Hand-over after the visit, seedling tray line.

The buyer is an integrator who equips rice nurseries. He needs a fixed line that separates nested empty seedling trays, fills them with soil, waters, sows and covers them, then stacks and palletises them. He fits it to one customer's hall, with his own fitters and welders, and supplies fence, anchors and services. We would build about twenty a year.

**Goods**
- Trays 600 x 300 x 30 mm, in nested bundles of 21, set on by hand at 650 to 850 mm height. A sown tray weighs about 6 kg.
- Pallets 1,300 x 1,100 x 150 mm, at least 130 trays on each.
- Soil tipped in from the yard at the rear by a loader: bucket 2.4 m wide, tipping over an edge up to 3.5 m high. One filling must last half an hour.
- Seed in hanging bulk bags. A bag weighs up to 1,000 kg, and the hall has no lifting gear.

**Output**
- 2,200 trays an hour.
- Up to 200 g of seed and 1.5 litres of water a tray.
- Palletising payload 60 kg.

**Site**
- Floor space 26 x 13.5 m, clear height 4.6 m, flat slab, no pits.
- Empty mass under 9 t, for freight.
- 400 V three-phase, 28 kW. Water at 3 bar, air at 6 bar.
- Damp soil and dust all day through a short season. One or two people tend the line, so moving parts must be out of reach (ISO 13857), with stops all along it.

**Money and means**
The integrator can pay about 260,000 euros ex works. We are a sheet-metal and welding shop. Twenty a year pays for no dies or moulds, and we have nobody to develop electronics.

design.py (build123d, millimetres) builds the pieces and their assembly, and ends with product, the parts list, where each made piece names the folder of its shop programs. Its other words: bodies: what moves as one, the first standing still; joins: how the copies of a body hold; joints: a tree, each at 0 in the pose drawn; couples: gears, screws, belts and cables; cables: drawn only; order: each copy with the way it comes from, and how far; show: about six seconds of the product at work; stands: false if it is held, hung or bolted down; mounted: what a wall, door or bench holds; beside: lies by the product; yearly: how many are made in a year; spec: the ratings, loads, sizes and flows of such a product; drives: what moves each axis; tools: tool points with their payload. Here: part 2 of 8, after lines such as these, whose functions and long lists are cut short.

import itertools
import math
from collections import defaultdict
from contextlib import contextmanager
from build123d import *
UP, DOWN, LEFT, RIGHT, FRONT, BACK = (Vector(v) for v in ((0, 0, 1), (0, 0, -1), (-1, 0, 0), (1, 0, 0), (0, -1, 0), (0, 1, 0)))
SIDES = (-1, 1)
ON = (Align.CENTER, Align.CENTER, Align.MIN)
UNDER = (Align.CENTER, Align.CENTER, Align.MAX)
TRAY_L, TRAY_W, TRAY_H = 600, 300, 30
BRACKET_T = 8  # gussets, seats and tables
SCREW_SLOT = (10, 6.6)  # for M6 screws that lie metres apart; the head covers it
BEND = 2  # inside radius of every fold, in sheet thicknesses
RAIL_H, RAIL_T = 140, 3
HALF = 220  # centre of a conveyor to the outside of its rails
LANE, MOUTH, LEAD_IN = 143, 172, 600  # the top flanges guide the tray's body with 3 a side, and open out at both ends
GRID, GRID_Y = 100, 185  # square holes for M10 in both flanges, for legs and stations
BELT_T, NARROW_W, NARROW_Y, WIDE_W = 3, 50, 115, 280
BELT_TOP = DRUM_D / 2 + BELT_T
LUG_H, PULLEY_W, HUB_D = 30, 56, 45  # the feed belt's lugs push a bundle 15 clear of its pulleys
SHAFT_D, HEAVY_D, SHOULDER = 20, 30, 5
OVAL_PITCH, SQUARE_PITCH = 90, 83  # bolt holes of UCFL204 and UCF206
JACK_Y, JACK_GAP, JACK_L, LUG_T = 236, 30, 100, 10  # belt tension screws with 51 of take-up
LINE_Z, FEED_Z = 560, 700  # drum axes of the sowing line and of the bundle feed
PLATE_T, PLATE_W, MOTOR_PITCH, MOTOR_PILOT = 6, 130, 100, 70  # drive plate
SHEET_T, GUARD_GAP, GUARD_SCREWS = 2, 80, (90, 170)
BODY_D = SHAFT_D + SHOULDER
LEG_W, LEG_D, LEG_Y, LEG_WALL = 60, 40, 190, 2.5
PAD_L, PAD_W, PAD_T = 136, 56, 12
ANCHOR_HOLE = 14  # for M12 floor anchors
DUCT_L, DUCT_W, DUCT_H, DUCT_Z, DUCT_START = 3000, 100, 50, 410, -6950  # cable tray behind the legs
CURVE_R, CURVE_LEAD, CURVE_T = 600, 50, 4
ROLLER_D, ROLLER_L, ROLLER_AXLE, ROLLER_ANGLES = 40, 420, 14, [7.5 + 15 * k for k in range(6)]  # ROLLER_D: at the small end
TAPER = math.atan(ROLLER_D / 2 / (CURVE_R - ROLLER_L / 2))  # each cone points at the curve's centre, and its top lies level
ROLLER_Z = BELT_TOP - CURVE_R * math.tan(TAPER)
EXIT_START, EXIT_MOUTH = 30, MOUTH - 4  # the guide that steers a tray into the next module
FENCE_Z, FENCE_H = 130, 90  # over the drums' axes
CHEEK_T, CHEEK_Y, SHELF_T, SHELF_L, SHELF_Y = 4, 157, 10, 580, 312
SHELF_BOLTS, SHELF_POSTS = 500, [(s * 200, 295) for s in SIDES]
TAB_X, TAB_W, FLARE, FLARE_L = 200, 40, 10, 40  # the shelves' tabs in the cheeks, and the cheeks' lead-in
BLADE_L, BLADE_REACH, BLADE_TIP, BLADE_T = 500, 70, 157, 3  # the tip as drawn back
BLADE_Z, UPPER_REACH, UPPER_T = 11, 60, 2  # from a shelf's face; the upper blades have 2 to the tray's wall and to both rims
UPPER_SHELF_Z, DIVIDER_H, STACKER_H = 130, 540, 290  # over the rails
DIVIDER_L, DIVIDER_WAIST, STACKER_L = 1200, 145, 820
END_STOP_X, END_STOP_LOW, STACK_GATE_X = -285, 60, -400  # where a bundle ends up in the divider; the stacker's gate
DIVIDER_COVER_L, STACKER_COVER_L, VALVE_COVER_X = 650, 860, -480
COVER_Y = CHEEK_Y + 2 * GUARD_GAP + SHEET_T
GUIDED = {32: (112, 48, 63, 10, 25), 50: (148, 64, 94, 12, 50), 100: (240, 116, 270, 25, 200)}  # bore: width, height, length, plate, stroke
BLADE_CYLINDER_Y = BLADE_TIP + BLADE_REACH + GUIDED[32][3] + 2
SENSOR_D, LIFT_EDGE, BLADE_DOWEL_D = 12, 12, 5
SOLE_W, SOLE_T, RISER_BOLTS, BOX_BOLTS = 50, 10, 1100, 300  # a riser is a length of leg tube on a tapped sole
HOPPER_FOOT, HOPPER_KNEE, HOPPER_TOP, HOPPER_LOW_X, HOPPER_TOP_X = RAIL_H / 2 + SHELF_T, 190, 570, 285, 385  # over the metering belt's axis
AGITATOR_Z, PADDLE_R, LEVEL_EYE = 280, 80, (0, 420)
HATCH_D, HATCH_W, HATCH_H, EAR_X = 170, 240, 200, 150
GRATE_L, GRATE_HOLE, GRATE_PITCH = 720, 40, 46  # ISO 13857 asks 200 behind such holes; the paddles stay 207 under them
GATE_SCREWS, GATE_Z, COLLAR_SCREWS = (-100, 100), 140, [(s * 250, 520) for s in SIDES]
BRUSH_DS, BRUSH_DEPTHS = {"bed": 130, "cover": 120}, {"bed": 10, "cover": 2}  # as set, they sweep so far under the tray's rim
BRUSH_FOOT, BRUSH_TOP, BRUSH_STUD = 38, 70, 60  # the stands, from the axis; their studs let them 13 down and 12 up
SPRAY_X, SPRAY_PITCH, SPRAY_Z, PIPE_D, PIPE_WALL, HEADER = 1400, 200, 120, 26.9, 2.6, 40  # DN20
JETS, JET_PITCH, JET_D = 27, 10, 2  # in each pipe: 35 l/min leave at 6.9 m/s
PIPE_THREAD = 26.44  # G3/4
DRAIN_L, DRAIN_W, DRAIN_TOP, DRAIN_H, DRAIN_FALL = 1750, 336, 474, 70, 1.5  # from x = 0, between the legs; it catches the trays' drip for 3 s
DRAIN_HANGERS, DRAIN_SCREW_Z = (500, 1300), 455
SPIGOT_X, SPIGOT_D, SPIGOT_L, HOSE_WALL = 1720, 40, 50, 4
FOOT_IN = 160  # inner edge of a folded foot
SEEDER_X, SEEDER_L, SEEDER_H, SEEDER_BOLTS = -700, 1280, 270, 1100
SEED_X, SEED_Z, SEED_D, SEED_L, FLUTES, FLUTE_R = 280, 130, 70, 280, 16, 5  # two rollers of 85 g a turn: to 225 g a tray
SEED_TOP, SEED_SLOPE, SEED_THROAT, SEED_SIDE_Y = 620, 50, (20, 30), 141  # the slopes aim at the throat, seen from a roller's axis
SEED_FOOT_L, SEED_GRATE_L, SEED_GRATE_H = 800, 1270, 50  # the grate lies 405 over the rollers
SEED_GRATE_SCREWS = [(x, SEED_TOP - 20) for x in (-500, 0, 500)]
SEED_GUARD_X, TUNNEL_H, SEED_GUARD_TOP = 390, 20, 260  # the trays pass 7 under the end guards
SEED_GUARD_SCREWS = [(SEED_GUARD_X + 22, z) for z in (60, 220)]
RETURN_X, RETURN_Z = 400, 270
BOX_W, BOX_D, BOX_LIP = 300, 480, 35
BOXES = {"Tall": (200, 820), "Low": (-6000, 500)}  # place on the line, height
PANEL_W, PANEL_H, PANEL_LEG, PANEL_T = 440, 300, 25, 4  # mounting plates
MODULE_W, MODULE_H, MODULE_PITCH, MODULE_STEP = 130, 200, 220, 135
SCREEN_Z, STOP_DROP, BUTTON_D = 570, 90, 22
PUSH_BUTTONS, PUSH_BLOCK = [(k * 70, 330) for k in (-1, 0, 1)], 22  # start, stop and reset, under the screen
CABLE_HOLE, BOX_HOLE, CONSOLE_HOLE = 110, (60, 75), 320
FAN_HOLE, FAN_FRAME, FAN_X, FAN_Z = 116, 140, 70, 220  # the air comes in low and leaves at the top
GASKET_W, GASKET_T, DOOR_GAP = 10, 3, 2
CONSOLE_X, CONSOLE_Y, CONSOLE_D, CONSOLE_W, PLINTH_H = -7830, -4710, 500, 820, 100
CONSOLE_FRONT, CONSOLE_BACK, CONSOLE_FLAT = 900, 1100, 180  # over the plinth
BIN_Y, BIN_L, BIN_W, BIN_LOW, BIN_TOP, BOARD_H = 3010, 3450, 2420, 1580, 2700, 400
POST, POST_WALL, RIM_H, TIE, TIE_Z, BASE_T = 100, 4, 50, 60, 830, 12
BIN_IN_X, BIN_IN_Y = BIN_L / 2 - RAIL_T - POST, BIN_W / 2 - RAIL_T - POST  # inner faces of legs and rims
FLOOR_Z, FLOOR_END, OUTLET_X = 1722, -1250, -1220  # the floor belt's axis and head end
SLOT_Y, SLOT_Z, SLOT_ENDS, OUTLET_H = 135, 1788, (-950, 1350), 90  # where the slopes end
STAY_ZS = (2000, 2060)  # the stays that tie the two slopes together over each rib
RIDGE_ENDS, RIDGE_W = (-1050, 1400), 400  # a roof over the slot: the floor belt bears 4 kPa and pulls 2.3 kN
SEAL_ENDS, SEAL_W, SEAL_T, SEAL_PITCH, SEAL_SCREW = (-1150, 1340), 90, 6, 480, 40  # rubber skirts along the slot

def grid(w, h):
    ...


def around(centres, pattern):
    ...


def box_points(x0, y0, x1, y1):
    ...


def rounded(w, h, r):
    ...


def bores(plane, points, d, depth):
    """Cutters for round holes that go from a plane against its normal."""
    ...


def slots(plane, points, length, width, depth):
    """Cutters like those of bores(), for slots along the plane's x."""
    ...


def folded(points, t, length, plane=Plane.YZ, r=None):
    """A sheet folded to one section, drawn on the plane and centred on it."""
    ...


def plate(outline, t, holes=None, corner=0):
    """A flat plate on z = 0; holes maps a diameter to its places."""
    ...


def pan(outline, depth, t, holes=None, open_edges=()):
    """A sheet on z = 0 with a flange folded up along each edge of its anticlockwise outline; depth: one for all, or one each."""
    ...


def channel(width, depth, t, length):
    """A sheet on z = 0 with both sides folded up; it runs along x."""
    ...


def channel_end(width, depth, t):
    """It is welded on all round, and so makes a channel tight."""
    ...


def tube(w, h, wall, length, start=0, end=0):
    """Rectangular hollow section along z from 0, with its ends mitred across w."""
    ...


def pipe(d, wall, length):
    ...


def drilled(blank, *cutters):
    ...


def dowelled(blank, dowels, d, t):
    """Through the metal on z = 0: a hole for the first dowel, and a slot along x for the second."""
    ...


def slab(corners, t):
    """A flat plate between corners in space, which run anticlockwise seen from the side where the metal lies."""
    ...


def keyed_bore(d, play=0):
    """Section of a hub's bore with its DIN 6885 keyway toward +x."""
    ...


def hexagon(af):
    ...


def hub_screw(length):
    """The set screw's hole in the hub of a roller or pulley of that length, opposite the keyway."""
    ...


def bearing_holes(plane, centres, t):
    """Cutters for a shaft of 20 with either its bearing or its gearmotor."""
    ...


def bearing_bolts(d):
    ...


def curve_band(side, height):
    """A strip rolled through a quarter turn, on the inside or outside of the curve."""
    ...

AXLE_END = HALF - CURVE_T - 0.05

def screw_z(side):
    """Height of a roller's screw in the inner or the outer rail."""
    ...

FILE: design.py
def roller_holes(side):
    """The plane over each roller screw's hole in a curved rail."""
    return [Plane(Rot(0, 0, a) * Plane((CURVE_R + side * (HALF + 1), 0, screw_z(side)), x_dir=BACK, z_dir=RIGHT * side).location) for a in ROLLER_ANGLES]


def curve_rail(side):
    return drilled(curve_band(side, RAIL_H), *[bores(plane, [(0, 0)], 9, CURVE_T + 2) for plane in roller_holes(side)])


def make_inner_curve_rail():
    return curve_rail(-1)


def make_outer_curve_rail():
    return curve_rail(1)


def make_curve_bridge():
    with BuildPart() as bridge:
        with BuildSketch():
            Circle(CURVE_R + HALF - CURVE_T)
            Circle(CURVE_R - HALF + CURVE_T, mode=Mode.SUBTRACT)
            Rectangle(2 * CURVE_R, PAD_L, align=(Align.MIN, Align.CENTER), mode=Mode.INTERSECT)
            with Locations(*[(CURVE_R + x, y) for x, y in grid(2 * GRID_Y, GRID)]):
                Circle(5.5, mode=Mode.SUBTRACT)
        extrude(amount=PLATE_T)
    return bridge.part


def make_curve_ear():
    """Welded to the straight end of a curved rail, at +y, it takes the pad that ties the curve to the next module"""
    y = HALF - CURVE_T - GRID_Y
    return plate([(2 - CURVE_LEAD, -25), (18, -25), (18, y - 10), (0, y), (2 - CURVE_LEAD, y)], PLATE_T, {11: [(0, 0)]})


def make_curve_fence():
    return curve_band(1, FENCE_H)


def curve_post(top):
    return plate(box_points(-20, -20, 20, round(top - screw_z(1))), CURVE_T, {9: [(0, 0)]}, 4)


def make_fence_post():
    return curve_post(FENCE_Z + FENCE_H - 10)


def make_guide_post():
    return curve_post(RAIL_H / 2 + CURVE_T + 6)


def make_exit_guide():
    """A crescent on the outer rail. Its inner edge leaves that rail's face without a step, and ends inside the next module's mouth."""
    outer, mouth, sine = CURVE_R + HALF, CURVE_R + EXIT_MOUTH, math.sin(math.radians(EXIT_START))
    way = RIGHT.rotate(Axis.Z, EXIT_START)
    r = (mouth - (outer - CURVE_T) * sine) / (1 - sine)
    top = ((outer - CURVE_T - r) * way.X, mouth)
    with BuildPart() as guide:
        with BuildSketch():
            with BuildLine():
                RadiusArc(way * outer, (0, outer), -outer)
                Polyline((0, outer), (-CURVE_LEAD, outer), (-CURVE_LEAD, mouth), top)
                RadiusArc(top, way * (outer - CURVE_T), r)
                Line(way * (outer - CURVE_T), way * outer)
            make_face()
            with Locations((GRID / 2 - CURVE_LEAD, CURVE_R + GRID_Y)):  # lets a key through to the screw below
                Circle(5.5, mode=Mode.SUBTRACT)
        extrude(amount=CURVE_T, dir=UP)
    return guide.part


ROLLER_TILT = Rot(math.degrees(TAPER), 0, 0)  # a roller's z points level and outward, its y upward
ROLLER_ENDS = [Plane((0, screw_z(s) - ROLLER_Z, s * AXLE_END), z_dir=UP * s) for s in SIDES]


def make_roller_axle():
    """Its swivelling ends, which sit square on the rails, are drawn as part of it"""
    with BuildPart() as axle:
        with Locations(ROLLER_TILT):
            Cylinder(ROLLER_AXLE / 2, 2 * HALF)
            Cylinder(ROLLER_D / 2 - 6, ROLLER_L - 40)
        Box(100, 100, 2 * AXLE_END, mode=Mode.INTERSECT)
        add([cutter for end in ROLLER_ENDS for cutter in bores(end, [(0, 0)], 8, 18)], mode=Mode.SUBTRACT)
    return axle.part


def make_roller_tube():
    with BuildPart() as roller:
        with Locations(ROLLER_TILT):
            Cone(ROLLER_D / 2, ROLLER_D / 2 + ROLLER_L * math.tan(TAPER), ROLLER_L)
            Cylinder(ROLLER_D / 2 - 2, ROLLER_L - 39.8, mode=Mode.SUBTRACT)
            Cylinder(ROLLER_AXLE / 2 + 0.05, ROLLER_L, mode=Mode.SUBTRACT)
    return roller.part


def make_motor_roller_axle():
    return make_roller_axle()


def make_motor_roller_tube():
    return make_roller_tube()


# ---------------------------------------------------------------- guided air cylinders
# The body lies behind z = 0 on its -y face; the slide is drawn right back.

def guided_rods(bore):
    width, height = GUIDED[bore][:2]
    return [(s * (width / 2 - height / 3), 0) for s in SIDES], round(0.4 * height)


def guided_side_holes(bore):
    return [(bore / 2 + 7, -12), (-bore / 2 - 7, 12 - GUIDED[bore][2])]


def guided_foot_holes(bore):
    width, height = GUIDED[bore][:2]
    return [(s * (width / 2 - 9), s * (height / 2 - 9)) for s in SIDES]


def guided_plate_holes(bore):
    return [(s * GUIDED[bore][0] / 4, 10) for s in SIDES]


def guided_dowels(bore):
    return [(s * round(0.4 * GUIDED[bore][0]), 10) for s in SIDES]


def guided_body(bore):
    width, height, length, _, _ = GUIDED[bore]
    rods, d = guided_rods(bore)
    top = Plane.XZ.offset(-height / 2)
    with BuildPart() as body:
        with BuildSketch():
            RectangleRounded(width, height, 3)
            with Locations(*rods):
                Circle(d / 2 + 0.05, mode=Mode.SUBTRACT)
        extrude(amount=-length)
        Cylinder(0.2 * bore + 0.05, 12, align=UNDER, mode=Mode.SUBTRACT)
        with Locations((0, 0, -12)):
            Cylinder(bore / 2, length - 24, align=UNDER, mode=Mode.SUBTRACT)
        add(bores(top.offset(height), guided_side_holes(bore), 6.6, height), mode=Mode.SUBTRACT)
        add(bores(top.offset(5), guided_side_holes(bore), 11, 5), mode=Mode.SUBTRACT)
        add(bores(Plane.XY.offset(14 - length), guided_foot_holes(bore), 8, 14), mode=Mode.SUBTRACT)
    return body.part


def guided_slide(bore):
    width, height, length, thick, stroke = GUIDED[bore]
    rods, d = guided_rods(bore)
    with BuildPart() as slide:
        with Locations((0, 0, 2)):
            Box(width - 2, height - 4, thick, align=ON)
            Cylinder(0.2 * bore, length - 10, align=UNDER)
            with Locations(*rods):
                Cylinder(d / 2, length, align=UNDER)
        with Locations((0, 0, 12 - length)):
            Cylinder(bore / 2 - 0.05, length - 24 - stroke, align=ON)
        add(bores(Plane.XY.offset(2 + thick), guided_plate_holes(bore), 6, thick), mode=Mode.SUBTRACT)
        add(bores(Plane.XY.offset(2 + thick), guided_dowels(bore), BLADE_DOWEL_D, 9), mode=Mode.SUBTRACT)
    return slide.part


def make_cylinder_32_body():
    return guided_body(32)


def make_cylinder_32_slide():
    return guided_slide(32)


def make_cylinder_50_body():
    return guided_body(50)


def make_cylinder_50_slide():
    return guided_slide(50)


def make_cylinder_100_body():
    return guided_body(100)


def make_cylinder_100_slide():
    return guided_slide(100)


# ---------------------------------------------------------------- tray divider and stacker
# Cheeks and covers are drawn flat, with y up from the top of the rails.

SHELF_SCREWS = [(s * x, BLADE_CYLINDER_Y - z) for x, z in guided_side_holes(32) for s in SIDES] + SHELF_POSTS
DIVIDER_POSTS = [(s * 250, 400) for s in SIDES]
VALVE_POSTS = [(VALVE_COVER_X + s * 60, 340 + s * 130) for s in SIDES]
VALVE_SCREWS = [(VALVE_COVER_X, 340 + s * MODULE_PITCH / 2) for s in SIDES]
STACKER_POSTS = [(s * 350, 170) for s in SIDES]
END_STOP_SCREWS = [(END_STOP_X - 60, z) for z in (200, 500)]
DIVIDER_EYE, EMPTY_EYE_Z = (0, 300), UPPER_SHELF_Z + 4  # the bundle runs low; its last tray is gone
STACKER_EYES = [(0, 145), (TRAY_L / 2 + 8, 10)]  # at the front, four trays are held; at the rear, a tray comes in, and then lies at the gate
BRIDGE_BOLTS = grid(GRID, 2 * GRID_Y)


def both_ends(points):
    return [(s * x, y) for x, y in points for s in SIDES]


def make_blade_shelf():
    holes = {10: [(s * SHELF_BOLTS / 2, GRID_Y) for s in SIDES], 6: SHELF_SCREWS, 40: [(s * 120, 280) for s in SIDES]}
    tabs = [(s * TAB_X + e * TAB_W / 2, CHEEK_Y - deep) for s in SIDES for e, deep in ((-1, 0), (-1, CHEEK_T - 1), (1, CHEEK_T - 1), (1, 0))]
    first, *others = box_points(-SHELF_L / 2, CHEEK_Y, SHELF_L / 2, SHELF_Y)
    return plate([first, *tabs, *others], SHELF_T, holes)


def blade_sheet(reach, t):
    """Its leg lies on a cylinder's plate at z = 0, where two dowels set its height."""
    y, face = BLADE_Z + t / 2 - GUIDED[32][1] / 2, Plane.XY.offset(t)
    blank = folded([(22, t / 2), (y, t / 2), (y, reach)], t, BLADE_L)
    return drilled(blank, bores(face, guided_plate_holes(32), 6.6, t))


def make_blade():
    return dowelled(blade_sheet(BLADE_REACH, BLADE_T), guided_dowels(32), BLADE_DOWEL_D, BLADE_T)


def make_upper_blade():
    return dowelled(blade_sheet(UPPER_REACH, UPPER_T), guided_dowels(32), BLADE_DOWEL_D, UPPER_T)


def cheek(length, height, waist, shelves, blades, holes):
    """Both ends flare away from the trays, toward -z. Under the waist it is as long as its shelves; shelves and blades: their heights."""
    x, mid = length / 2, CHEEK_T / 2
    with BuildPart() as wall:
        add(folded([(-x, mid - FLARE), (FLARE_L - x, mid), (x - FLARE_L, mid), (x, mid - FLARE)], CHEEK_T, height, Plane.XZ.offset(-height / 2)))
        with BuildSketch():
            with Locations(*[(0, z) for z in blades]):
                SlotOverall(BLADE_L + 20, 2 * BLADE_T)
            with Locations(*both_ends([(TAB_X, z) for z in shelves])):
                Rectangle(TAB_W + 0.4, SHELF_T + 0.2, align=(Align.CENTER, Align.MIN))
            if waist:
                with Locations(*both_ends([(SHELF_L / 2 + x / 2, 0)])):
                    Rectangle(x, 2 * waist)
            for d, points in holes.items():
                with Locations(*points):
                    Circle(d / 2)
        extrude(amount=2 * FLARE, both=True, mode=Mode.SUBTRACT)
    return wall.part


DIVIDER_TAPS = {6: DIVIDER_POSTS + both_ends(VALVE_POSTS), 4: both_ends(VALVE_SCREWS), SENSOR_D: [DIVIDER_EYE]}


def make_divider_cheek():
    blades = (UPPER_SHELF_Z - BLADE_Z - BLADE_T / 2, UPPER_SHELF_Z + SHELF_T + BLADE_Z + UPPER_T / 2)
    return cheek(DIVIDER_L, DIVIDER_H, DIVIDER_WAIST, (0, UPPER_SHELF_Z), blades, {**DIVIDER_TAPS, 6.6: both_ends(END_STOP_SCREWS)})


def make_stacker_cheek():
    return cheek(STACKER_L, STACKER_H - 3, 0, (0,), (SHELF_T + BLADE_Z + BLADE_T / 2,), {6: STACKER_POSTS, SENSOR_D: STACKER_EYES})


END_STOP_L = DIVIDER_H - END_STOP_LOW
END_STOP_TAPS = [(Plane((0, s * (CHEEK_Y - CHEEK_T), 0), x_dir=RIGHT, z_dir=BACK * s), [(z - END_STOP_LOW - END_STOP_L / 2, s * (x - END_STOP_X)) for x, z in END_STOP_SCREWS]) for s in SIDES]
EMPTY_EYE = (EMPTY_EYE_Z - END_STOP_LOW - END_STOP_L / 2, 0)


def make_bundle_stop():
    """A channel between the cheeks, with x upward; the dropped tray passes under it."""
    return drilled(channel(2 * (CHEEK_Y - CHEEK_T), 80, CHEEK_T, END_STOP_L), *[bores(*side, 6, CHEEK_T) for side in END_STOP_TAPS], bores(Plane.XY.offset(CHEEK_T), [EMPTY_EYE], SENSOR_D, CHEEK_T))


LOWER_COVER_Y, LOWER_COVER_TOP = 400, UPPER_SHELF_Z + SHELF_T + GUARD_GAP + SHEET_T


def make_divider_lower_cover():
    shell = pan(box_points(-DIVIDER_COVER_L / 2, LOWER_COVER_TOP - 270, DIVIDER_COVER_L / 2, LOWER_COVER_TOP), LOWER_COVER_Y - HALF - 10, SHEET_T)
    return drilled(shell, bores(Plane.XZ.offset(SHEET_T - LOWER_COVER_TOP), [(x, LOWER_COVER_Y - y) for x, y in SHELF_POSTS], 6.6, SHEET_T))


def make_divider_upper_cover():
    return pan(box_points(-DIVIDER_COVER_L / 2, LOWER_COVER_TOP + 1, DIVIDER_COVER_L / 2, DIVIDER_H), COVER_Y - CHEEK_Y - 1, SHEET_T, {6.6: DIVIDER_POSTS}, (0,))


def make_valve_cover():
    """Seen from inside."""
    return pan(box_points(-VALVE_COVER_X - 140, -160, -VALVE_COVER_X + 140, DIVIDER_H), COVER_Y - HALF - 4, SHEET_T, {6.6: [(-x, y) for x, y in VALVE_POSTS]})


def make_stacker_cover():
    low, deep = COVER_Y - HALF - 4, COVER_Y - CHEEK_Y - 1
    return pan(box_points(-STACKER_COVER_L / 2, -RAIL_H, STACKER_COVER_L / 2, STACKER_H), (low, low, deep, low), SHEET_T, {6.6: STACKER_POSTS})


def make_bridge_plate():
    """Spans the rails: under the stacker's lift and its gate, and as the stop of the pick belt."""
    y = GRID_Y + PAD_W / 2
    return plate(box_points(-80, -y, 80, y), PAD_T, {10: BRIDGE_BOLTS, 9: guided_foot_holes(50) + guided_foot_holes(32)}, 4)


def make_lift_table():
    """A channel whose edges take the tray, clear of the screw heads. They lie 3 under the belts, and their ends are ramps."""
    y = NARROW_Y - NARROW_W / 2 - 12
    with BuildPart() as table:
        add(folded([(-y, LIFT_EDGE), (-y, 1), (y, 1), (y, LIFT_EDGE)], SHEET_T, 400, r=SHEET_T))
        with BuildSketch(Plane.XZ):
            for s in SIDES:
                Polygon(*[(s * 170, LIFT_EDGE), (s * 200, LIFT_EDGE - 4), (s * 200, LIFT_EDGE)][::s], align=None)
        extrude(amount=2 * y, both=True, mode=Mode.SUBTRACT)
        add(bores(Plane.XY.offset(SHEET_T), guided_plate_holes(50), 6.6, SHEET_T), mode=Mode.SUBTRACT)
    return table.part


def make_stack_gate():
    """On a cylinder's plate at z = 0. Down, it lies 5 under the belts; up, it stops a tray under the stack."""
    x, top = -STACK_GATE_X - TRAY_L / 2 - 1 - CHEEK_T / 2, BELT_TOP - 5 + RAIL_H / 2 - sum(GUIDED[32][2:4]) - 2
    blank = folded([(-45, CHEEK_T / 2), (x, CHEEK_T / 2), (x, top)], CHEEK_T, 140, Plane.XZ)
    return drilled(blank, bores(Plane.XY.offset(CHEEK_T), guided_plate_holes(32), 6.6, CHEEK_T))


def make_photo_sensor():
    """Its lens lies on z = 0 and looks toward -z."""
    with BuildPart() as sensor:
        Cylinder(SENSOR_D / 2, 50, align=ON)
        extrude(Pos(0, 0, CHEEK_T) * hexagon(17), 4)
    return sensor.part


# ---------------------------------------------------------------- soil units

def riser(bolts):
    return tube(LEG_D, LEG_W, LEG_WALL, bolts - 40)


def sole_holes(bolts):
    return [(s * bolts / 2, 0) for s in SIDES]


def sole(bolts):
    return plate(box_points(-bolts / 2 - 18, -SOLE_W / 2, bolts / 2 + 18, SOLE_W / 2), SOLE_T, {10: sole_holes(bolts)})


def make_riser():
    return riser(RISER_BOLTS)


def make_riser_sole():
    return sole(RISER_BOLTS)


FOOT_L = 640


def make_hopper_foot():
    """Its ears are bolted from above to lugs on the metering belt's rails."""
    ears = [(s * EAR_X + e * 20, y) for s in (1, -1) for e, y in ((1, HALF + 5), (1, JACK_Y + 16), (-1, JACK_Y + 16), (-1, HALF + 5))]
    *first, last = box_points(-FOOT_L / 2, CHEEK_Y, FOOT_L / 2, HALF + 5)
    return plate([*first, *ears, last], SHELF_T, {11: [(s * EAR_X, JACK_Y) for s in SIDES]})


HATCH_BOLTS = grid(HATCH_W - 40, HATCH_H / 2)


def hopper_side(bore, bolts, eyes=()):
    right = [(HOPPER_LOW_X + 5, HOPPER_FOOT), (HOPPER_LOW_X + 5, HOPPER_KNEE), (HOPPER_TOP_X + 5, HOPPER_TOP)]
    holes = {6.6: COLLAR_SCREWS, bore: [(0, AGITATOR_Z)], 11: [(x, AGITATOR_Z + y) for x, y in bolts], **({SENSOR_D: eyes} if eyes else {})}
    return plate(right + [(-x, y) for x, y in reversed(right)], RAIL_T, holes)


def make_hopper_side():
    return hopper_side(HEAVY_D, bearing_bolts(SHAFT_D))


def make_rear_hopper_side():
    """The agitator goes in and comes out through it. It also takes the sensor that stops the feeder."""
    return hopper_side(HATCH_D, HATCH_BOLTS, [LEVEL_EYE])


def make_hopper_hatch():
    """It carries the agitator's gearmotor."""
    return plate(box_points(-HATCH_W / 2, -HATCH_H / 2, HATCH_W / 2, HATCH_H / 2), RAIL_T, {HEAVY_D: [(0, 0)], 11: HATCH_BOLTS + grid(SQUARE_PITCH, SQUARE_PITCH)}, 10)


def grate_taps(width, screws, floor):
    """In both sides of a grate whose floor lies at that height; screws: their places in the hopper's sides."""
    return [(Plane((0, s * width / 2, 0), x_dir=RIGHT, z_dir=BACK * s), [(x, -s * abs(z - floor)) for x, z in screws]) for s in SIDES]


def grate(width, depth, length, taps):
    with BuildPart() as screen:
        add(drilled(channel(width, depth, RAIL_T, length), *[bores(*side, 6, RAIL_T) for side in taps]))
        with BuildSketch():
            with GridLocations(GRATE_PITCH, GRATE_PITCH, length // GRATE_PITCH, (width - 50) // GRATE_PITCH):
                Rectangle(GRATE_HOLE, GRATE_HOLE)
        extrude(amount=RAIL_T, mode=Mode.SUBTRACT)
    return screen.part


GRATE_W = 2 * (HALF - RAIL_T)
GRATE_TAPS = grate_taps(GRATE_W, COLLAR_SCREWS, HOPPER_TOP)


def make_hopper_grate():
    """Keeps hands from the paddles; drawn upside down."""
    return grate(GRATE_W, 65, GRATE_L, GRATE_TAPS)


def make_hopper_end():
    x = HOPPER_LOW_X - RAIL_T / 2
    blank = folded([(x, BELT_TOP + 32), (x, HOPPER_KNEE), (HOPPER_TOP_X - RAIL_T / 2, HOPPER_TOP - 1)], RAIL_T, 2 * (HALF - RAIL_T), Plane.XZ)
    return drilled(blank, bores(Plane.YZ.offset(HOPPER_LOW_X), [(y, GATE_Z) for y in GATE_SCREWS], 6.6, RAIL_T))


def make_gate_strip():
    return plate(box_points(GATE_SCREWS[0] - 12, -12, GATE_SCREWS[1] + 12, 12), PLATE_T, {6: [(x, 0) for x in GATE_SCREWS]})


def make_hopper_skirt():
    y = HALF - 1.5 * RAIL_T
    return folded([(y, HOPPER_KNEE - 5), (y, HOPPER_KNEE - 35), (LANE - 15, BELT_TOP + 4)], RAIL_T, 2 * (HOPPER_LOW_X - RAIL_T))


def make_gate():
    """Its lower edge lies on y = 0."""
    with BuildPart() as gate:
        add(plate(box_points(2 - LANE, 0, LANE - 2, 105), RAIL_T, corner=3))
        with BuildSketch():
            with Locations(*[(x, 72) for x in GATE_SCREWS]):
                SlotCenterToCenter(30, 6.6, rotation=90)
        extrude(amount=RAIL_T, mode=Mode.SUBTRACT)
    return gate.part


def make_hopper_collar():
    return plate(box_points(-HOPPER_TOP_X - 5, HOPPER_TOP - 110, HOPPER_TOP_X + 5, HOPPER_TOP + 35), RAIL_T, {6.6: COLLAR_SCREWS}, 5)


def make_paddle():
    return plate(box_points(-PADDLE_R, -22, PADDLE_R, 22), BRACKET_T, {BODY_D + 0.3: [(0, 0)]}, 5)


def stand(length, height, bolts):
    """A wall in line with a rail's web, with a foot on z = 0 that is bolted to its flange."""
    blank = folded([(FOOT_IN, RAIL_T / 2), (HALF - RAIL_T / 2, RAIL_T / 2), (HALF - RAIL_T / 2, height)], RAIL_T, length)
    return drilled(blank, bores(Plane.XY.offset(RAIL_T), [(s * bolts / 2, GRID_Y) for s in SIDES], 11, RAIL_T))


STAND_WALL = Plane.XZ.offset(RAIL_T - HALF)


BONNET_Y = GRID_Y + PAD_W / 2 - 4


def bonnet(height, length, r=None):
    """Stands on two rail pads at z = 0."""
    return folded([(-BONNET_Y, 0), (-BONNET_Y, height), (BONNET_Y, height), (BONNET_Y, 0)], SHEET_T, length, r=r)


def make_dust_hood():
    return bonnet(190, 520)


def make_brush_stand():
    """Its bearing lies level, so that the foot has room to sink."""
    bolts = [(y, BRUSH_FOOT + x) for x, y in bearing_bolts(SHAFT_D)]
    return drilled(stand(260, BRUSH_FOOT + BRUSH_TOP, 2 * GRID), bores(STAND_WALL, [(0, BRUSH_FOOT)], HEAVY_D, RAIL_T), bores(STAND_WALL, bolts, 11, RAIL_T))


def roller_brush(d):
    with BuildPart() as brush:
        Cylinder(HUB_D / 2, WIDE_W + 48)
        Cylinder(35, WIDE_W)
        with PolarLocations(d / 4, 12):  # rows of bristles
            Box(d / 2, 8, WIDE_W)
        Hole(BODY_D / 2)
        add(bores(*hub_screw(WIDE_W), 6, HUB_D / 2), mode=Mode.SUBTRACT)
    return brush.part


def make_bed_brush():
    return roller_brush(BRUSH_DS["bed"])


def make_cover_brush():
    return roller_brush(BRUSH_DS["cover"])


# ---------------------------------------------------------------- watering

def make_spray_stand():
    return drilled(stand(400, SPRAY_Z + 50, 3 * GRID), bores(STAND_WALL, [(s * SPRAY_PITCH / 2, SPRAY_Z) for s in SIDES], PIPE_D + 0.3, RAIL_T))


def make_spray_pipe():
    jets = [(0, HALF + 10 + JET_PITCH * (k - JETS // 2)) for k in range(JETS)]
    return drilled(pipe(PIPE_D, PIPE_WALL, 2 * HALF + 30), bores(Plane.YZ.offset(PIPE_D / 2), jets, JET_D, PIPE_WALL + 0.3))


def make_pipe_cap():
    return pipe(PIPE_D, 0, 6)


def make_header():
    """Open to both spray pipes at -y, and to the supply at +x."""
    blank = tube(HEADER, HEADER, 2, SPRAY_PITCH + 100)
    return drilled(blank, bores(Plane.XZ.offset(HEADER / 2), [(0, 50), (0, SPRAY_PITCH + 50)], 20, 2), bores(Plane.YZ.offset(HEADER / 2), [(0, SPRAY_PITCH + 50)], 20, 2))


def make_header_cap():
    return plate(box_points(-HEADER / 2, -HEADER / 2, HEADER / 2, HEADER / 2), RAIL_T, corner=4)


def make_splash_plate():
    return plate(box_points(-150, 0, 150, 400), RAIL_T, corner=10)


def make_pipe_nipple():
    with BuildPart() as nipple:
        Cylinder(PIPE_D / 2, 230, align=ON)
        Cylinder(PIPE_THREAD / 2, 250, align=ON)
        Hole(PIPE_D / 2 - PIPE_WALL)
    return nipple.part


def make_water_valve():
    """Screwed on at z = 0, with its coil toward -y and a hose tail on top."""
    with BuildPart() as valve:
        extrude(hexagon(34), 80)
        Cylinder(12.5, 185, align=ON)
        with Locations((0, -45, 40)):
            Box(44, 60, 44)
        Hole(9.5)
        Cylinder(PIPE_THREAD / 2, 15, align=ON, mode=Mode.SUBTRACT)
    return valve.part


DRAIN_PLACE = Pos(0, 0, DRAIN_TOP - DRAIN_H) * Rot(0, DRAIN_FALL, 0)  # the pan's floor falls toward its spigot, and its rim lies level
DRAIN_DEEP = round(DRAIN_H + DRAIN_L * math.tan(math.radians(DRAIN_FALL)))
DRAIN_SCREWS = [(DRAIN_PLACE.inverse() * Pos(x, 0, DRAIN_SCREW_Z)).position for x in DRAIN_HANGERS]
DRAIN_TAPS = [(Plane((0, s * DRAIN_W / 2, 0), x_dir=RIGHT, z_dir=BACK * s), [(p.X, -s * p.Z) for p in DRAIN_SCREWS]) for s in SIDES]


def make_drain_pan():
    with BuildPart() as basin:
        with Locations((DRAIN_L / 2, 0)):
            add(channel(DRAIN_W, DRAIN_DEEP + 1, SHEET_T, DRAIN_L))
        split(bisect_by=Plane((0, 0, DRAIN_H), z_dir=(DRAIN_H - DRAIN_DEEP, 0, DRAIN_L)), keep=Keep.BOTTOM)
        add(bores(Plane.XY.offset(SHEET_T), [(SPIGOT_X, 0)], SPIGOT_D - 2 * SHEET_T, SHEET_T), mode=Mode.SUBTRACT)
        add([cutter for side in DRAIN_TAPS for cutter in bores(*side, 5, SHEET_T)], mode=Mode.SUBTRACT)
    return basin.part


def make_drain_end():
    return channel_end(DRAIN_W, DRAIN_DEEP, SHEET_T)


def make_shallow_drain_end():
    return channel_end(DRAIN_W, DRAIN_H, SHEET_T)


def make_drain_spigot():
    return pipe(SPIGOT_D, SHEET_T, SPIGOT_L)


def make_drain_hanger():
    """It hangs from a rail pad, at y = 0."""
    drop = LINE_Z - RAIL_H / 2 - PAD_T - DRAIN_SCREW_Z
    return plate(box_points(-30, -drop - 15, 30, 0), CHEEK_T, {5.5: [(0, -drop)]})


def make_drain_hose():
    return pipe(SPIGOT_D + 2 * HOSE_WALL, HOSE_WALL + 0.04, SPIGOT_L)


def make_hose_clip():
    """Drawn tight, with its worm housing toward +x."""
    r = SPIGOT_D / 2 + HOSE_WALL
    with BuildPart() as clip:
        Cylinder(r + 0.8, 12)
        with Locations((r + 5, 0)):
            Box(11, 20, 12)
        Hole(r - 0.04)
    return clip.part


# ---------------------------------------------------------------- seeder
# Heights count from the top of the rails.

SEED_GUARD_TAPS = (STAND_WALL, [(s * x, z) for s in SIDES for x, z in SEED_GUARD_SCREWS])
SEED_GRATE_TAPS = grate_taps(2 * SEED_SIDE_Y, SEED_GRATE_SCREWS, SEED_TOP - SEED_GRATE_H)


def make_seeder_cheek():
    y, top = HALF - RAIL_T / 2, SEEDER_H - RAIL_T / 2
    blank = folded([(FOOT_IN, RAIL_T / 2), (y, RAIL_T / 2), (y, top), (FOOT_IN, top)], RAIL_T, SEEDER_L)
    rows = ((RAIL_T, SEEDER_BOLTS, 11), (SEEDER_H, SHELF_BOLTS, 11), (SEEDER_H, SEEDER_BOLTS, 24))  # the last lets a socket through
    bolts = [bores(Plane.XY.offset(z), [(s * pitch / 2, GRID_Y) for s in SIDES], d, RAIL_T) for z, pitch, d in rows]
    return drilled(blank, *bolts, bearing_holes(STAND_WALL, [(s * SEED_X, SEED_Z) for s in SIDES], RAIL_T), bores(*SEED_GUARD_TAPS, 5, RAIL_T))


def make_seeder_guard():
    """Its wall, on z = 0, shuts the seeder's end, and its long flange roofs the trays' way. The hopper's sides stand in its slits."""
    y, low = HALF - RAIL_T, SEED_Z + 60
    blank = pan(box_points(-y, TUNNEL_H, y, SEED_GUARD_TOP), (SEEDER_L / 2 - SEED_GUARD_X, 35, 0, 35), SHEET_T, open_edges=(2,))
    with BuildPart() as shield:
        add(drilled(blank, bores(Plane.YZ.offset(y), [(z, x - SEED_GUARD_X) for x, z in SEED_GUARD_SCREWS], 5.5, 2 * y)))
        with Locations(*[(s * (SEED_SIDE_Y + SHEET_T / 2), low) for s in SIDES]):
            Box(SHEET_T + 3, SEED_GUARD_TOP - low, SHEET_T, align=(Align.CENTER, Align.MIN, Align.MIN), mode=Mode.SUBTRACT)
    return shield.part


def make_seed_roller():
    with BuildPart() as roller:
        with BuildSketch():
            Circle(SEED_D / 2)
            with PolarLocations(SEED_D / 2, FLUTES):
                Circle(FLUTE_R, mode=Mode.SUBTRACT)
        extrude(amount=SEED_L / 2, both=True)
        Cylinder(HUB_D / 2, SEED_L + 48)
        extrude(keyed_bore(BODY_D, 0.2), SEED_L, both=True, mode=Mode.SUBTRACT)
        add(bores(*hub_screw(SEED_L), 7, HUB_D / 2), mode=Mode.SUBTRACT)
    return roller.part


def make_heat_set_insert():
    with BuildPart() as insert:
        Cylinder(3.5, 9, align=UNDER)
        Hole(3)
    return insert.part


def make_seed_hopper_side():
    right = [(60, SEEDER_H + 20), (SEED_X - 40, SEED_Z + 25), (SEED_X + 40, SEED_Z + 25), (500, SEEDER_H), (700, SEED_TOP)]
    return plate([(0, SEEDER_H + 70), *right, *[(-x, y) for x, y in reversed(right)]], SHEET_T, {6.6: SEED_GRATE_SCREWS})


def make_seed_hopper_foot():
    """It also covers the gap between the hopper and the cheek, as far as the end guards."""
    return plate(box_points(-SEED_FOOT_L / 2, SEED_SIDE_Y + SHEET_T, SEED_FOOT_L / 2, HALF - 10), SHELF_T, {11: [(s * SHELF_BOLTS / 2, GRID_Y) for s in SIDES]})


def make_seed_hopper_tie():
    """Between the inner slopes, level with the feet: it shuts the way to the rollers through the sides' notches"""
    x = math.floor(SEED_X - SEED_THROAT[0] - (SEEDER_H + SHELF_T - SEED_Z - SEED_THROAT[1]) / math.tan(math.radians(SEED_SLOPE)))
    return plate(box_points(-x, -SEED_SIDE_Y, x, SEED_SIDE_Y), SHEET_T)


def make_seed_grate():
    """Keeps hands from the rollers; it takes a key to lift it out."""
    return grate(2 * SEED_SIDE_Y, SEED_GRATE_H, SEED_GRATE_L, SEED_GRATE_TAPS)


STRIP_SCREWS = [(38, s * 100) for s in SIDES]


def seed_slope(length):
    """x runs up the slope from the throat."""
    return plate(box_points(25, -SEED_SIDE_Y, length, SEED_SIDE_Y), SHEET_T, {4: STRIP_SCREWS})


def make_outer_seed_slope():
    return seed_slope(round((SEED_TOP - SEED_Z - SEED_THROAT[1]) / math.sin(math.radians(SEED_SLOPE))) - 2)


def make_inner_seed_slope():
    return seed_slope(math.floor((SEED_X - SEED_THROAT[0]) / math.cos(math.radians(SEED_SLOPE))))


def make_strip_brush():
    """Wipes the flutes level; it lies under a slope."""
    with BuildPart() as strip:
        with Locations((37, 0)):
            Box(26, SEED_L, 6, align=UNDER)
        with Locations((12, 0, -1)):
            Box(24, SEED_L, 3, align=UNDER)
        add(bores(Plane.XY, STRIP_SCREWS, 4.5, 6), mode=Mode.SUBTRACT)
    return strip.part


HANGER_HOLE = (Plane.XZ.offset(LEG_D / 2), [(0, DUCT_Z - RETURN_Z - RAIL_H / 2)])  # the rear hangers carry the cable tray


def make_hanger():
    return drilled(tube(LEG_W, LEG_D, LEG_WALL, LINE_Z - RETURN_Z - RAIL_H - PAD_T), bores(*HANGER_HOLE, 6, LEG_WALL))


# ---------------------------------------------------------------- control boxes
# The door faces +x; the screen and the stop button face -y.

BOX_FRONT, BOX_REAR = Plane.XZ.offset(BOX_D / 2), Plane.XZ.offset(SHEET_T - BOX_D / 2)
SCREEN_SCREWS = [(s * 80, 0) for s in SIDES]
PANEL_SCREWS = [(k * MODULE_STEP, s * MODULE_PITCH / 2) for k in (-1, 0, 1) for s in SIDES]

def door_screws(kind):
    height = BOXES[kind][1]
    return [(s * (BOX_D - BOX_LIP - 6) / 2, z) for s in SIDES for z in (50, height / 2, height - 50)]


FAN_SCREWS = grid(FAN_FRAME - 16, FAN_FRAME - 16)


def box_vents(kind):
    return [(FAN_X, FAN_Z), (FAN_X, BOXES[kind][1] - 90)]


def box_wall(kind):
    height, x, y = BOXES[kind][1], (BOX_W - SHEET_T) / 2, (BOX_D - SHEET_T) / 2
    blank = folded([(x, BOX_LIP - y), (x, -y), (-x, -y), (-x, y), (x, y), (x, y - BOX_LIP)], SHEET_T, height, Plane.XY.offset(height / 2))
    holes = [bores(Plane.YZ.offset(BOX_W / 2), door_screws(kind), 5, SHEET_T), bores(BOX_FRONT, [(0, height - STOP_DROP)], BUTTON_D + 0.3, SHEET_T),
             bores(BOX_REAR, [BOX_HOLE], CABLE_HOLE, SHEET_T), bores(BOX_REAR, box_vents(kind), FAN_HOLE, SHEET_T), bores(BOX_REAR, around(box_vents(kind), FAN_SCREWS), 4, SHEET_T)]
    if height > SCREEN_Z:
        holes += [bores(BOX_FRONT, [(x, SCREEN_Z) for x, _ in SCREEN_SCREWS], 5.5, SHEET_T), bores(BOX_FRONT, [(0, SCREEN_Z)], 30, SHEET_T),
                  bores(BOX_FRONT, PUSH_BUTTONS, BUTTON_D + 0.3, SHEET_T)]
    return drilled(blank, *holes)


def make_tall_box_wall():
    return box_wall("Tall")


def make_low_box_wall():
    return box_wall("Low")


def box_door(kind):
    return plate(box_points(7 - BOX_D / 2, 2, BOX_D / 2 - 7, BOXES[kind][1] - 2), SHEET_T, {5.5: door_screws(kind)}, 5)


def make_tall_box_door():
    return box_door("Tall")


def make_low_box_door():
    return box_door("Low")


def make_box_sill():
    """Above and below the door's opening, so that the gasket bears all round."""
    y = (BOX_D - SHEET_T) / 2 - BOX_LIP
    return plate(box_points(-y, 0, y, BOX_LIP), SHEET_T)


def gasket(w, h):
    """A frame of foam strip, about the origin, which is stuck to a door at z = 0."""
    with BuildPart() as strip:
        Box(w, h, GASKET_T, align=UNDER)
        Box(w - 2 * GASKET_W, h - 2 * GASKET_W, GASKET_T, align=UNDER, mode=Mode.SUBTRACT)
    return strip.part


def box_gasket(kind):
    return gasket(BOX_D - 2 * (BOX_LIP - GASKET_W), BOXES[kind][1] - 2 * (BOX_LIP - GASKET_W))


def make_tall_box_gasket():
    return box_gasket("Tall")


def make_low_box_gasket():
    return box_gasket("Low")


def louvre(depth):
    """On a wall under z = 0, into which it reaches by depth. The filter mat and the fan's wheel are left out"""
    with BuildPart() as vent:
        add(plate(box_points(-FAN_FRAME / 2, -FAN_FRAME / 2, FAN_FRAME / 2, FAN_FRAME / 2), PLATE_T, {4.5: FAN_SCREWS}, 4))
        extrude(rounded(112, 112, 6), 20)
        Cylinder(FAN_HOLE / 2 - 0.5, depth, align=UNDER)
        with GridLocations(0, 10, 1, 8):
            Box(76, 6, 2 * (depth + 20), mode=Mode.SUBTRACT)
    return vent.part


def make_filter_fan():
    return louvre(40)


def make_outlet_filter():
    return louvre(12)


def make_box_lid():
    return plate(box_points(-BOX_W / 2, -BOX_D / 2, BOX_W / 2, BOX_D / 2), RAIL_T, corner=(BEND + 1) * SHEET_T)


def make_box_riser():
    return riser(BOX_BOLTS)


def make_box_sole():
    return sole(BOX_BOLTS)


def make_mounting_plate():
    """Its legs stand on a wall at z = 0."""
    x, z = (PANEL_W - PANEL_T) / 2, PANEL_LEG - PANEL_T / 2
    return drilled(folded([(-x, 0), (-x, z), (x, z), (x, 0)], PANEL_T, PANEL_H, Plane.XZ), bores(Plane.XY.offset(PANEL_LEG), PANEL_SCREWS, 4, PANEL_T))


MODULES = {  # what is bought, depth, sections across its face, grams
    "Inverter": ("four-axis frequency inverter 400 V, 4 x 0.75 kW, safe torque off", 130, 4, 3600),
    "Heavy inverter": ("three-axis frequency inverter 400 V, 3 x 2.2 kW, safe torque off", 130, 3, 4200),
    "Servo drive": ("three-axis servo drive 400 V, 2 + 1.5 + 0.4 kW, built-in chopper and braking resistor 68 ohm 300 W, brake output, safe torque off", 130, 3, 4500),
    "Breaker block": ("breaker block 400 V, eight ways of 6 to 20 A, residual-current monitor type B, earth terminals", 75, 6, 1200),
    "Contactor block": ("main contactor 63 A with fuses 50 A and two-channel safety relay 24 V with delayed contacts", 110, 2, 2300),
    "Power supply": ("enclosed power supply 400 V to 24 V 40 A with fuses", 125, 1, 1900),
    "Controller": ("programmable controller 24 V with fieldbus, 64 inputs and outputs", 90, 5, 900),
    "Field module": ("fieldbus module 24 V, 16 inputs and outputs, 3 roller outputs", 60, 4, 500),
    "Valve island": ("solenoid valve island 24 V, six valves 5/2 and 5/3, fieldbus, 16 inputs", 70, 6, 1500),
    "Dump valve": ("air supply unit G1/2: lockable shut-off, filter regulator, two-channel dump valve 24 V with soft start", 90, 3, 2400),
}


def switchgear(name):
    """A module on its back plate, with raised sections across its face."""
    _, depth, sections, _ = MODULES[name]
    with BuildPart() as unit:
        add(plate(box_points(-MODULE_W / 2, -MODULE_PITCH / 2 - 10, MODULE_W / 2, MODULE_PITCH / 2 + 10), 6, {4.5: [(0, s * MODULE_PITCH / 2) for s in SIDES]}))
        Box(MODULE_W, MODULE_H, depth - 8, align=ON)
        with GridLocations(MODULE_W / sections, 0, sections, 1):
            Box(MODULE_W / sections - 2, MODULE_H - 40, depth, align=ON)
    return unit.part


def cable_entry(d, t):
    """For a wall of that thickness under z = 0. Its membrane, which grips the cables, is drawn open"""
    r = d / 2
    with BuildPart() as ring:
        with BuildSketch(Plane.XZ):
            Polygon((r - 3, -t - 3), (r + 3, -t - 3), (r + 3, -t), (r, -t), (r, 0), (r + 3, 0), (r + 3, 3), (r - 3, 3), align=None)
        revolve(axis=Axis.Z)
    return ring.part


def make_cable_entry():
    return cable_entry(CABLE_HOLE, SHEET_T)


def make_touch_screen():
    with BuildPart() as screen:
        extrude(rounded(200, 150, 8), 20)
        with Locations((0, 0, 19)):
            Box(160, 110, 1, align=ON, mode=Mode.SUBTRACT)
        add(bores(Plane.XY.offset(12), SCREEN_SCREWS, 5, 12), mode=Mode.SUBTRACT)
    return screen.part


def make_stop_button():
    with BuildPart() as button:
        with BuildSketch(Plane.XZ):
            Polygon((0, -20), (BUTTON_D / 2, -20), (BUTTON_D / 2, 0), (15, 0), (15, 10), (10, 10), (10, 20), (20, 20), (20, 30), (14, 35), (0, 36), align=None)
        revolve(axis=Axis.Z)
    return button.part


def make_push_button():
    with BuildPart() as button:
        with BuildSketch(Plane.XZ):
            Polygon((0, -20), (BUTTON_D / 2, -20), (BUTTON_D / 2, 0), (15, 0), (15, 9), (12, 11), (12, 13), (0, 13), align=None)
        revolve(axis=Axis.Z)
    return button.part


def contact_block(depth):
    with BuildPart() as block:
        Box(40, 32, depth, align=UNDER)
        Cylinder(BUTTON_D / 2, 20, align=UNDER, mode=Mode.SUBTRACT)
    return block.part


def make_contact_block():
    return contact_block(48)


def make_button_block():
    return contact_block(PUSH_BLOCK)


def make_signal_lamp():
    with BuildPart() as lamp:
        with BuildSketch(Plane.XZ):
            Polygon((0, -20), (BUTTON_D / 2, -20), (BUTTON_D / 2, 0), (18, 0), (18, 12), (9, 16), (9, 160), (17, 165), (17, 305), (0, 310), align=None)
        revolve(axis=Axis.Z)
    return lamp.part


def make_lamp_socket():
    return make_contact_block()


def make_isolator_handle():
    with BuildPart() as handle:
        Cylinder(BUTTON_D / 2, 20, align=UNDER)
        extrude(rounded(90, 90, 8), 14)
        Box(16, 76, 45, align=ON)
    return handle.part


def make_isolator_block():
    return make_contact_block()


# ---------------------------------------------------------------- console
# It stands on its plinth at z = 0, with its door toward +x.

DESK_SLOPE = math.degrees(math.atan((CONSOLE_BACK - CONSOLE_FRONT - 40) / (CONSOLE_D - CONSOLE_FLAT)))
DESK = Plane(((CONSOLE_FLAT) / 2, 0, (CONSOLE_BACK + CONSOLE_FRONT + 40) / 2), x_dir=BACK, z_dir=UP.rotate(Axis.Y, DESK_SLOPE))
DESK_SCREEN, DESK_STOP, LAMP = -100, 250, (90 - CONSOLE_D / 2, CONSOLE_W / 2 - 60)
OPENING_W, OPENING_H, OPENING_Z = CONSOLE_W - 240, 740, 440
CONSOLE_SCREWS = [(s * (CONSOLE_W / 2 - 75), OPENING_Z + z) for s in SIDES for z in (-350, 0, 350)]
CONSOLE_VENTS = [(0, 330), (0, 700)]  # a filter fan and an outlet filter in each side
PLINTH_SCREWS = grid(CONSOLE_D - 120, CONSOLE_W - 320)
ISOLATOR, DUMP_VALVE = (CONSOLE_W / 2 - 55, 620), (-130, 500)
DUMP_SCREWS = around([DUMP_VALVE], [(0, s * MODULE_PITCH / 2) for s in SIDES])


def make_plinth():
    """Drawn upside down."""
    return pan(box_points(10 - CONSOLE_D / 2, 10 - CONSOLE_W / 2, CONSOLE_D / 2 - 10, CONSOLE_W / 2 - 10), PLINTH_H, RAIL_T, {6: PLINTH_SCREWS})


def make_plinth_lug():
    """Its edge at x = 0 is welded to the plinth; it takes a floor anchor"""
    return plate(box_points(0, -30, 70, 30), BRACKET_T, {ANCHOR_HOLE: [(48, 0)]}, 3)


def make_console_floor():
    return plate(box_points(SHEET_T - CONSOLE_D / 2, SHEET_T - CONSOLE_W / 2, CONSOLE_D / 2 - SHEET_T, CONSOLE_W / 2 - SHEET_T), RAIL_T, {6.6: PLINTH_SCREWS})


def make_console_side():
    x = CONSOLE_D / 2
    outline = [(-x, 0), (x, 0), (x, CONSOLE_FRONT + 40), (CONSOLE_FLAT - x, CONSOLE_BACK), (-x, CONSOLE_BACK)]
    return plate(outline, SHEET_T, {FAN_HOLE: CONSOLE_VENTS, 4: around(CONSOLE_VENTS, FAN_SCREWS)})


def make_console_back():
    y = CONSOLE_W / 2 - SHEET_T
    return plate(box_points(-y, 0, y, CONSOLE_BACK - SHEET_T), SHEET_T, {CABLE_HOLE: [(s * CONSOLE_HOLE, CABLE_HOLE) for s in SIDES], 4: DUMP_SCREWS})


def make_console_front():
    y = CONSOLE_W / 2 - SHEET_T
    with BuildPart() as front:
        add(plate(box_points(-y, 0, y, CONSOLE_FRONT), SHEET_T, {5: CONSOLE_SCREWS, BUTTON_D + 0.3: [ISOLATOR]}))
        with BuildSketch():
            with Locations((0, OPENING_Z)):
                RectangleRounded(OPENING_W, OPENING_H, 10)
        extrude(amount=SHEET_T, mode=Mode.SUBTRACT)
    return front.part


def make_console_door():
    with BuildPart() as door:
        add(plate(box_points(60 - CONSOLE_W / 2, 50, CONSOLE_W / 2 - 60, 830), SHEET_T, {5.5: CONSOLE_SCREWS}, 8))
        with BuildSketch():
            with Locations(ISOLATOR):
                RectangleRounded(100, 100, 8)
        extrude(amount=SHEET_T, mode=Mode.SUBTRACT)
    return door.part


def make_console_gasket():
    return gasket(OPENING_W + 2 * GASKET_W + 4, OPENING_H + 2 * GASKET_W + 4)


def make_console_desk():
    x, half = CONSOLE_D / 2, SHEET_T / 2
    back = half * math.tan(math.radians(DESK_SLOPE / 2)), half * math.tan(math.radians(45 - DESK_SLOPE / 2))
    section = [(-x, CONSOLE_BACK - half), (CONSOLE_FLAT - x - back[0], CONSOLE_BACK - half), (x - half, CONSOLE_FRONT + 40 - back[1]), (x - half, CONSOLE_FRONT)]
    holes = [bores(DESK, [(DESK_SCREEN + u, v) for u, v in SCREEN_SCREWS], 5.5, SHEET_T), bores(DESK, [(DESK_SCREEN, 0)], 30, SHEET_T),
             bores(DESK, [(DESK_STOP, 0)], BUTTON_D + 0.3, SHEET_T)]
    return drilled(folded(section, SHEET_T, CONSOLE_W - 2 * SHEET_T, Plane.XZ), *holes, bores(Plane.XY.offset(CONSOLE_BACK), [LAMP], BUTTON_D + 0.3, SHEET_T))


# ---------------------------------------------------------------- soil bins

def base_plate(size, t=BASE_T):
    """With holes for M16 floor anchors."""
    return plate(box_points(-size / 2, -size / 2, size / 2, size / 2), t, {18: grid(size - 60, size - 60)}, 10)


def make_bin_base():
    return base_plate(240)


def make_bin_leg():
    return tube(POST, POST, POST_WALL, BIN_TOP - BASE_T)


def make_long_rim():
    return tube(POST, RIM_H, 3, 2 * BIN_IN_X)


def make_short_rim():
    return tube(POST, RIM_H, 3, 2 * BIN_IN_Y)


def make_bin_tie():
    return tube(TIE, TIE, 3, 2 * BIN_IN_X)


def make_bin_strut():
    return tube(TIE, TIE, 3, BIN_LOW - TIE_Z - TIE / 2)


def make_long_wall():
    return plate(box_points(-BIN_L / 2, BIN_LOW, BIN_L / 2, BIN_TOP), RAIL_T)


def make_short_wall():
    return plate(box_points(RAIL_T - BIN_W / 2, BIN_LOW, BIN_W / 2 - RAIL_T, BIN_TOP), RAIL_T)


SLOPE_TOP = BIN_TOP - RIM_H / 2
SLOPE_RISE = (SLOPE_TOP - SLOT_Z) / (BIN_IN_Y - SLOT_Y)
SIDE_SLOPE = [(-BIN_IN_X, SLOT_Y, SLOT_Z), (BIN_IN_X, SLOT_Y, SLOT_Z), (BIN_IN_X, BIN_IN_Y, SLOPE_TOP), (-BIN_IN_X, BIN_IN_Y, SLOPE_TOP)]


def end_slope(s):
    """Its corners lie on the two side slopes; at s = -1 it leaves the outlet open."""
    lift = RAIL_T * math.hypot(1, SLOPE_RISE)
    low, high = SLOT_Z + lift + 3 + OUTLET_H * (s < 0), SLOPE_TOP
    y_low, y_high = (SLOT_Y + (z - lift - SLOT_Z) / SLOPE_RISE for z in (low, high))
    x = SLOT_ENDS[s > 0]
    return [(x, s * y_low, low), (x, -s * y_low, low), (s * BIN_IN_X, -s * y_high, high), (s * BIN_IN_X, s * y_high, high)]


SEAL_L, SEAL_X = SEAL_ENDS[1] - SEAL_ENDS[0], sum(SEAL_ENDS) / 2
SEAL_SCREWS = [((k + 0.5) * SEAL_PITCH, SEAL_SCREW) for k in range(-3, 3)]


def make_side_slope():
    """The two middle screws place the skirt's clamp; the far ones lie in slots."""
    face, screws = Plane.XY.offset(RAIL_T), around([(BIN_IN_X + SEAL_X, 0)], SEAL_SCREWS)
    return drilled(slab(SIDE_SLOPE, RAIL_T), bores(face, screws[2:4], 6.6, RAIL_T), slots(face, screws[:2] + screws[4:], *SCREW_SLOT, RAIL_T))


def make_slot_skirt():
    """It lies on a side slope, whose edge is y = 0, and reaches down onto the floor belt."""
    reach = math.ceil(((SLOT_Z - FLOOR_Z - BELT_TOP) * math.hypot(1, SLOPE_RISE) + RAIL_T) / SLOPE_RISE)
    return plate(box_points(-SEAL_L / 2, -reach, SEAL_L / 2, SEAL_W - reach), SEAL_T, {6.6: SEAL_SCREWS})


def make_skirt_clamp():
    return plate(box_points(-SEAL_L / 2, SEAL_SCREW - 20, SEAL_L / 2, SEAL_SCREW + 20), PLATE_T, {6: SEAL_SCREWS})


def make_bin_ridge():
    """Its eaves stand on the stays, at z = 0."""
    y, low = RIDGE_W / 2, RAIL_T / 2 / math.sqrt(2)
    return folded([(-y, low), (0, y + low), (y, low)], RAIL_T, RIDGE_ENDS[1] - RIDGE_ENDS[0])


def make_outlet_slope():
    return slab(end_slope(-1), RAIL_T)


def make_rear_slope():
    return slab(end_slope(1), RAIL_T)


def make_bin_stay():
    """Its gable carries the ridge."""
    eave, tip = (RIDGE_W - RAIL_T / math.sqrt(2)) / 2, 15
    right = [(SLOT_Y + (z - RAIL_T * math.hypot(1, SLOPE_RISE) - SLOT_Z) / SLOPE_RISE, z) for z in STAY_ZS]
    right += [(eave, STAY_ZS[1]), (tip, STAY_ZS[1] + eave - tip)]
    return plate(right + [(-y, z) for y, z in reversed(right)], BRACKET_T)
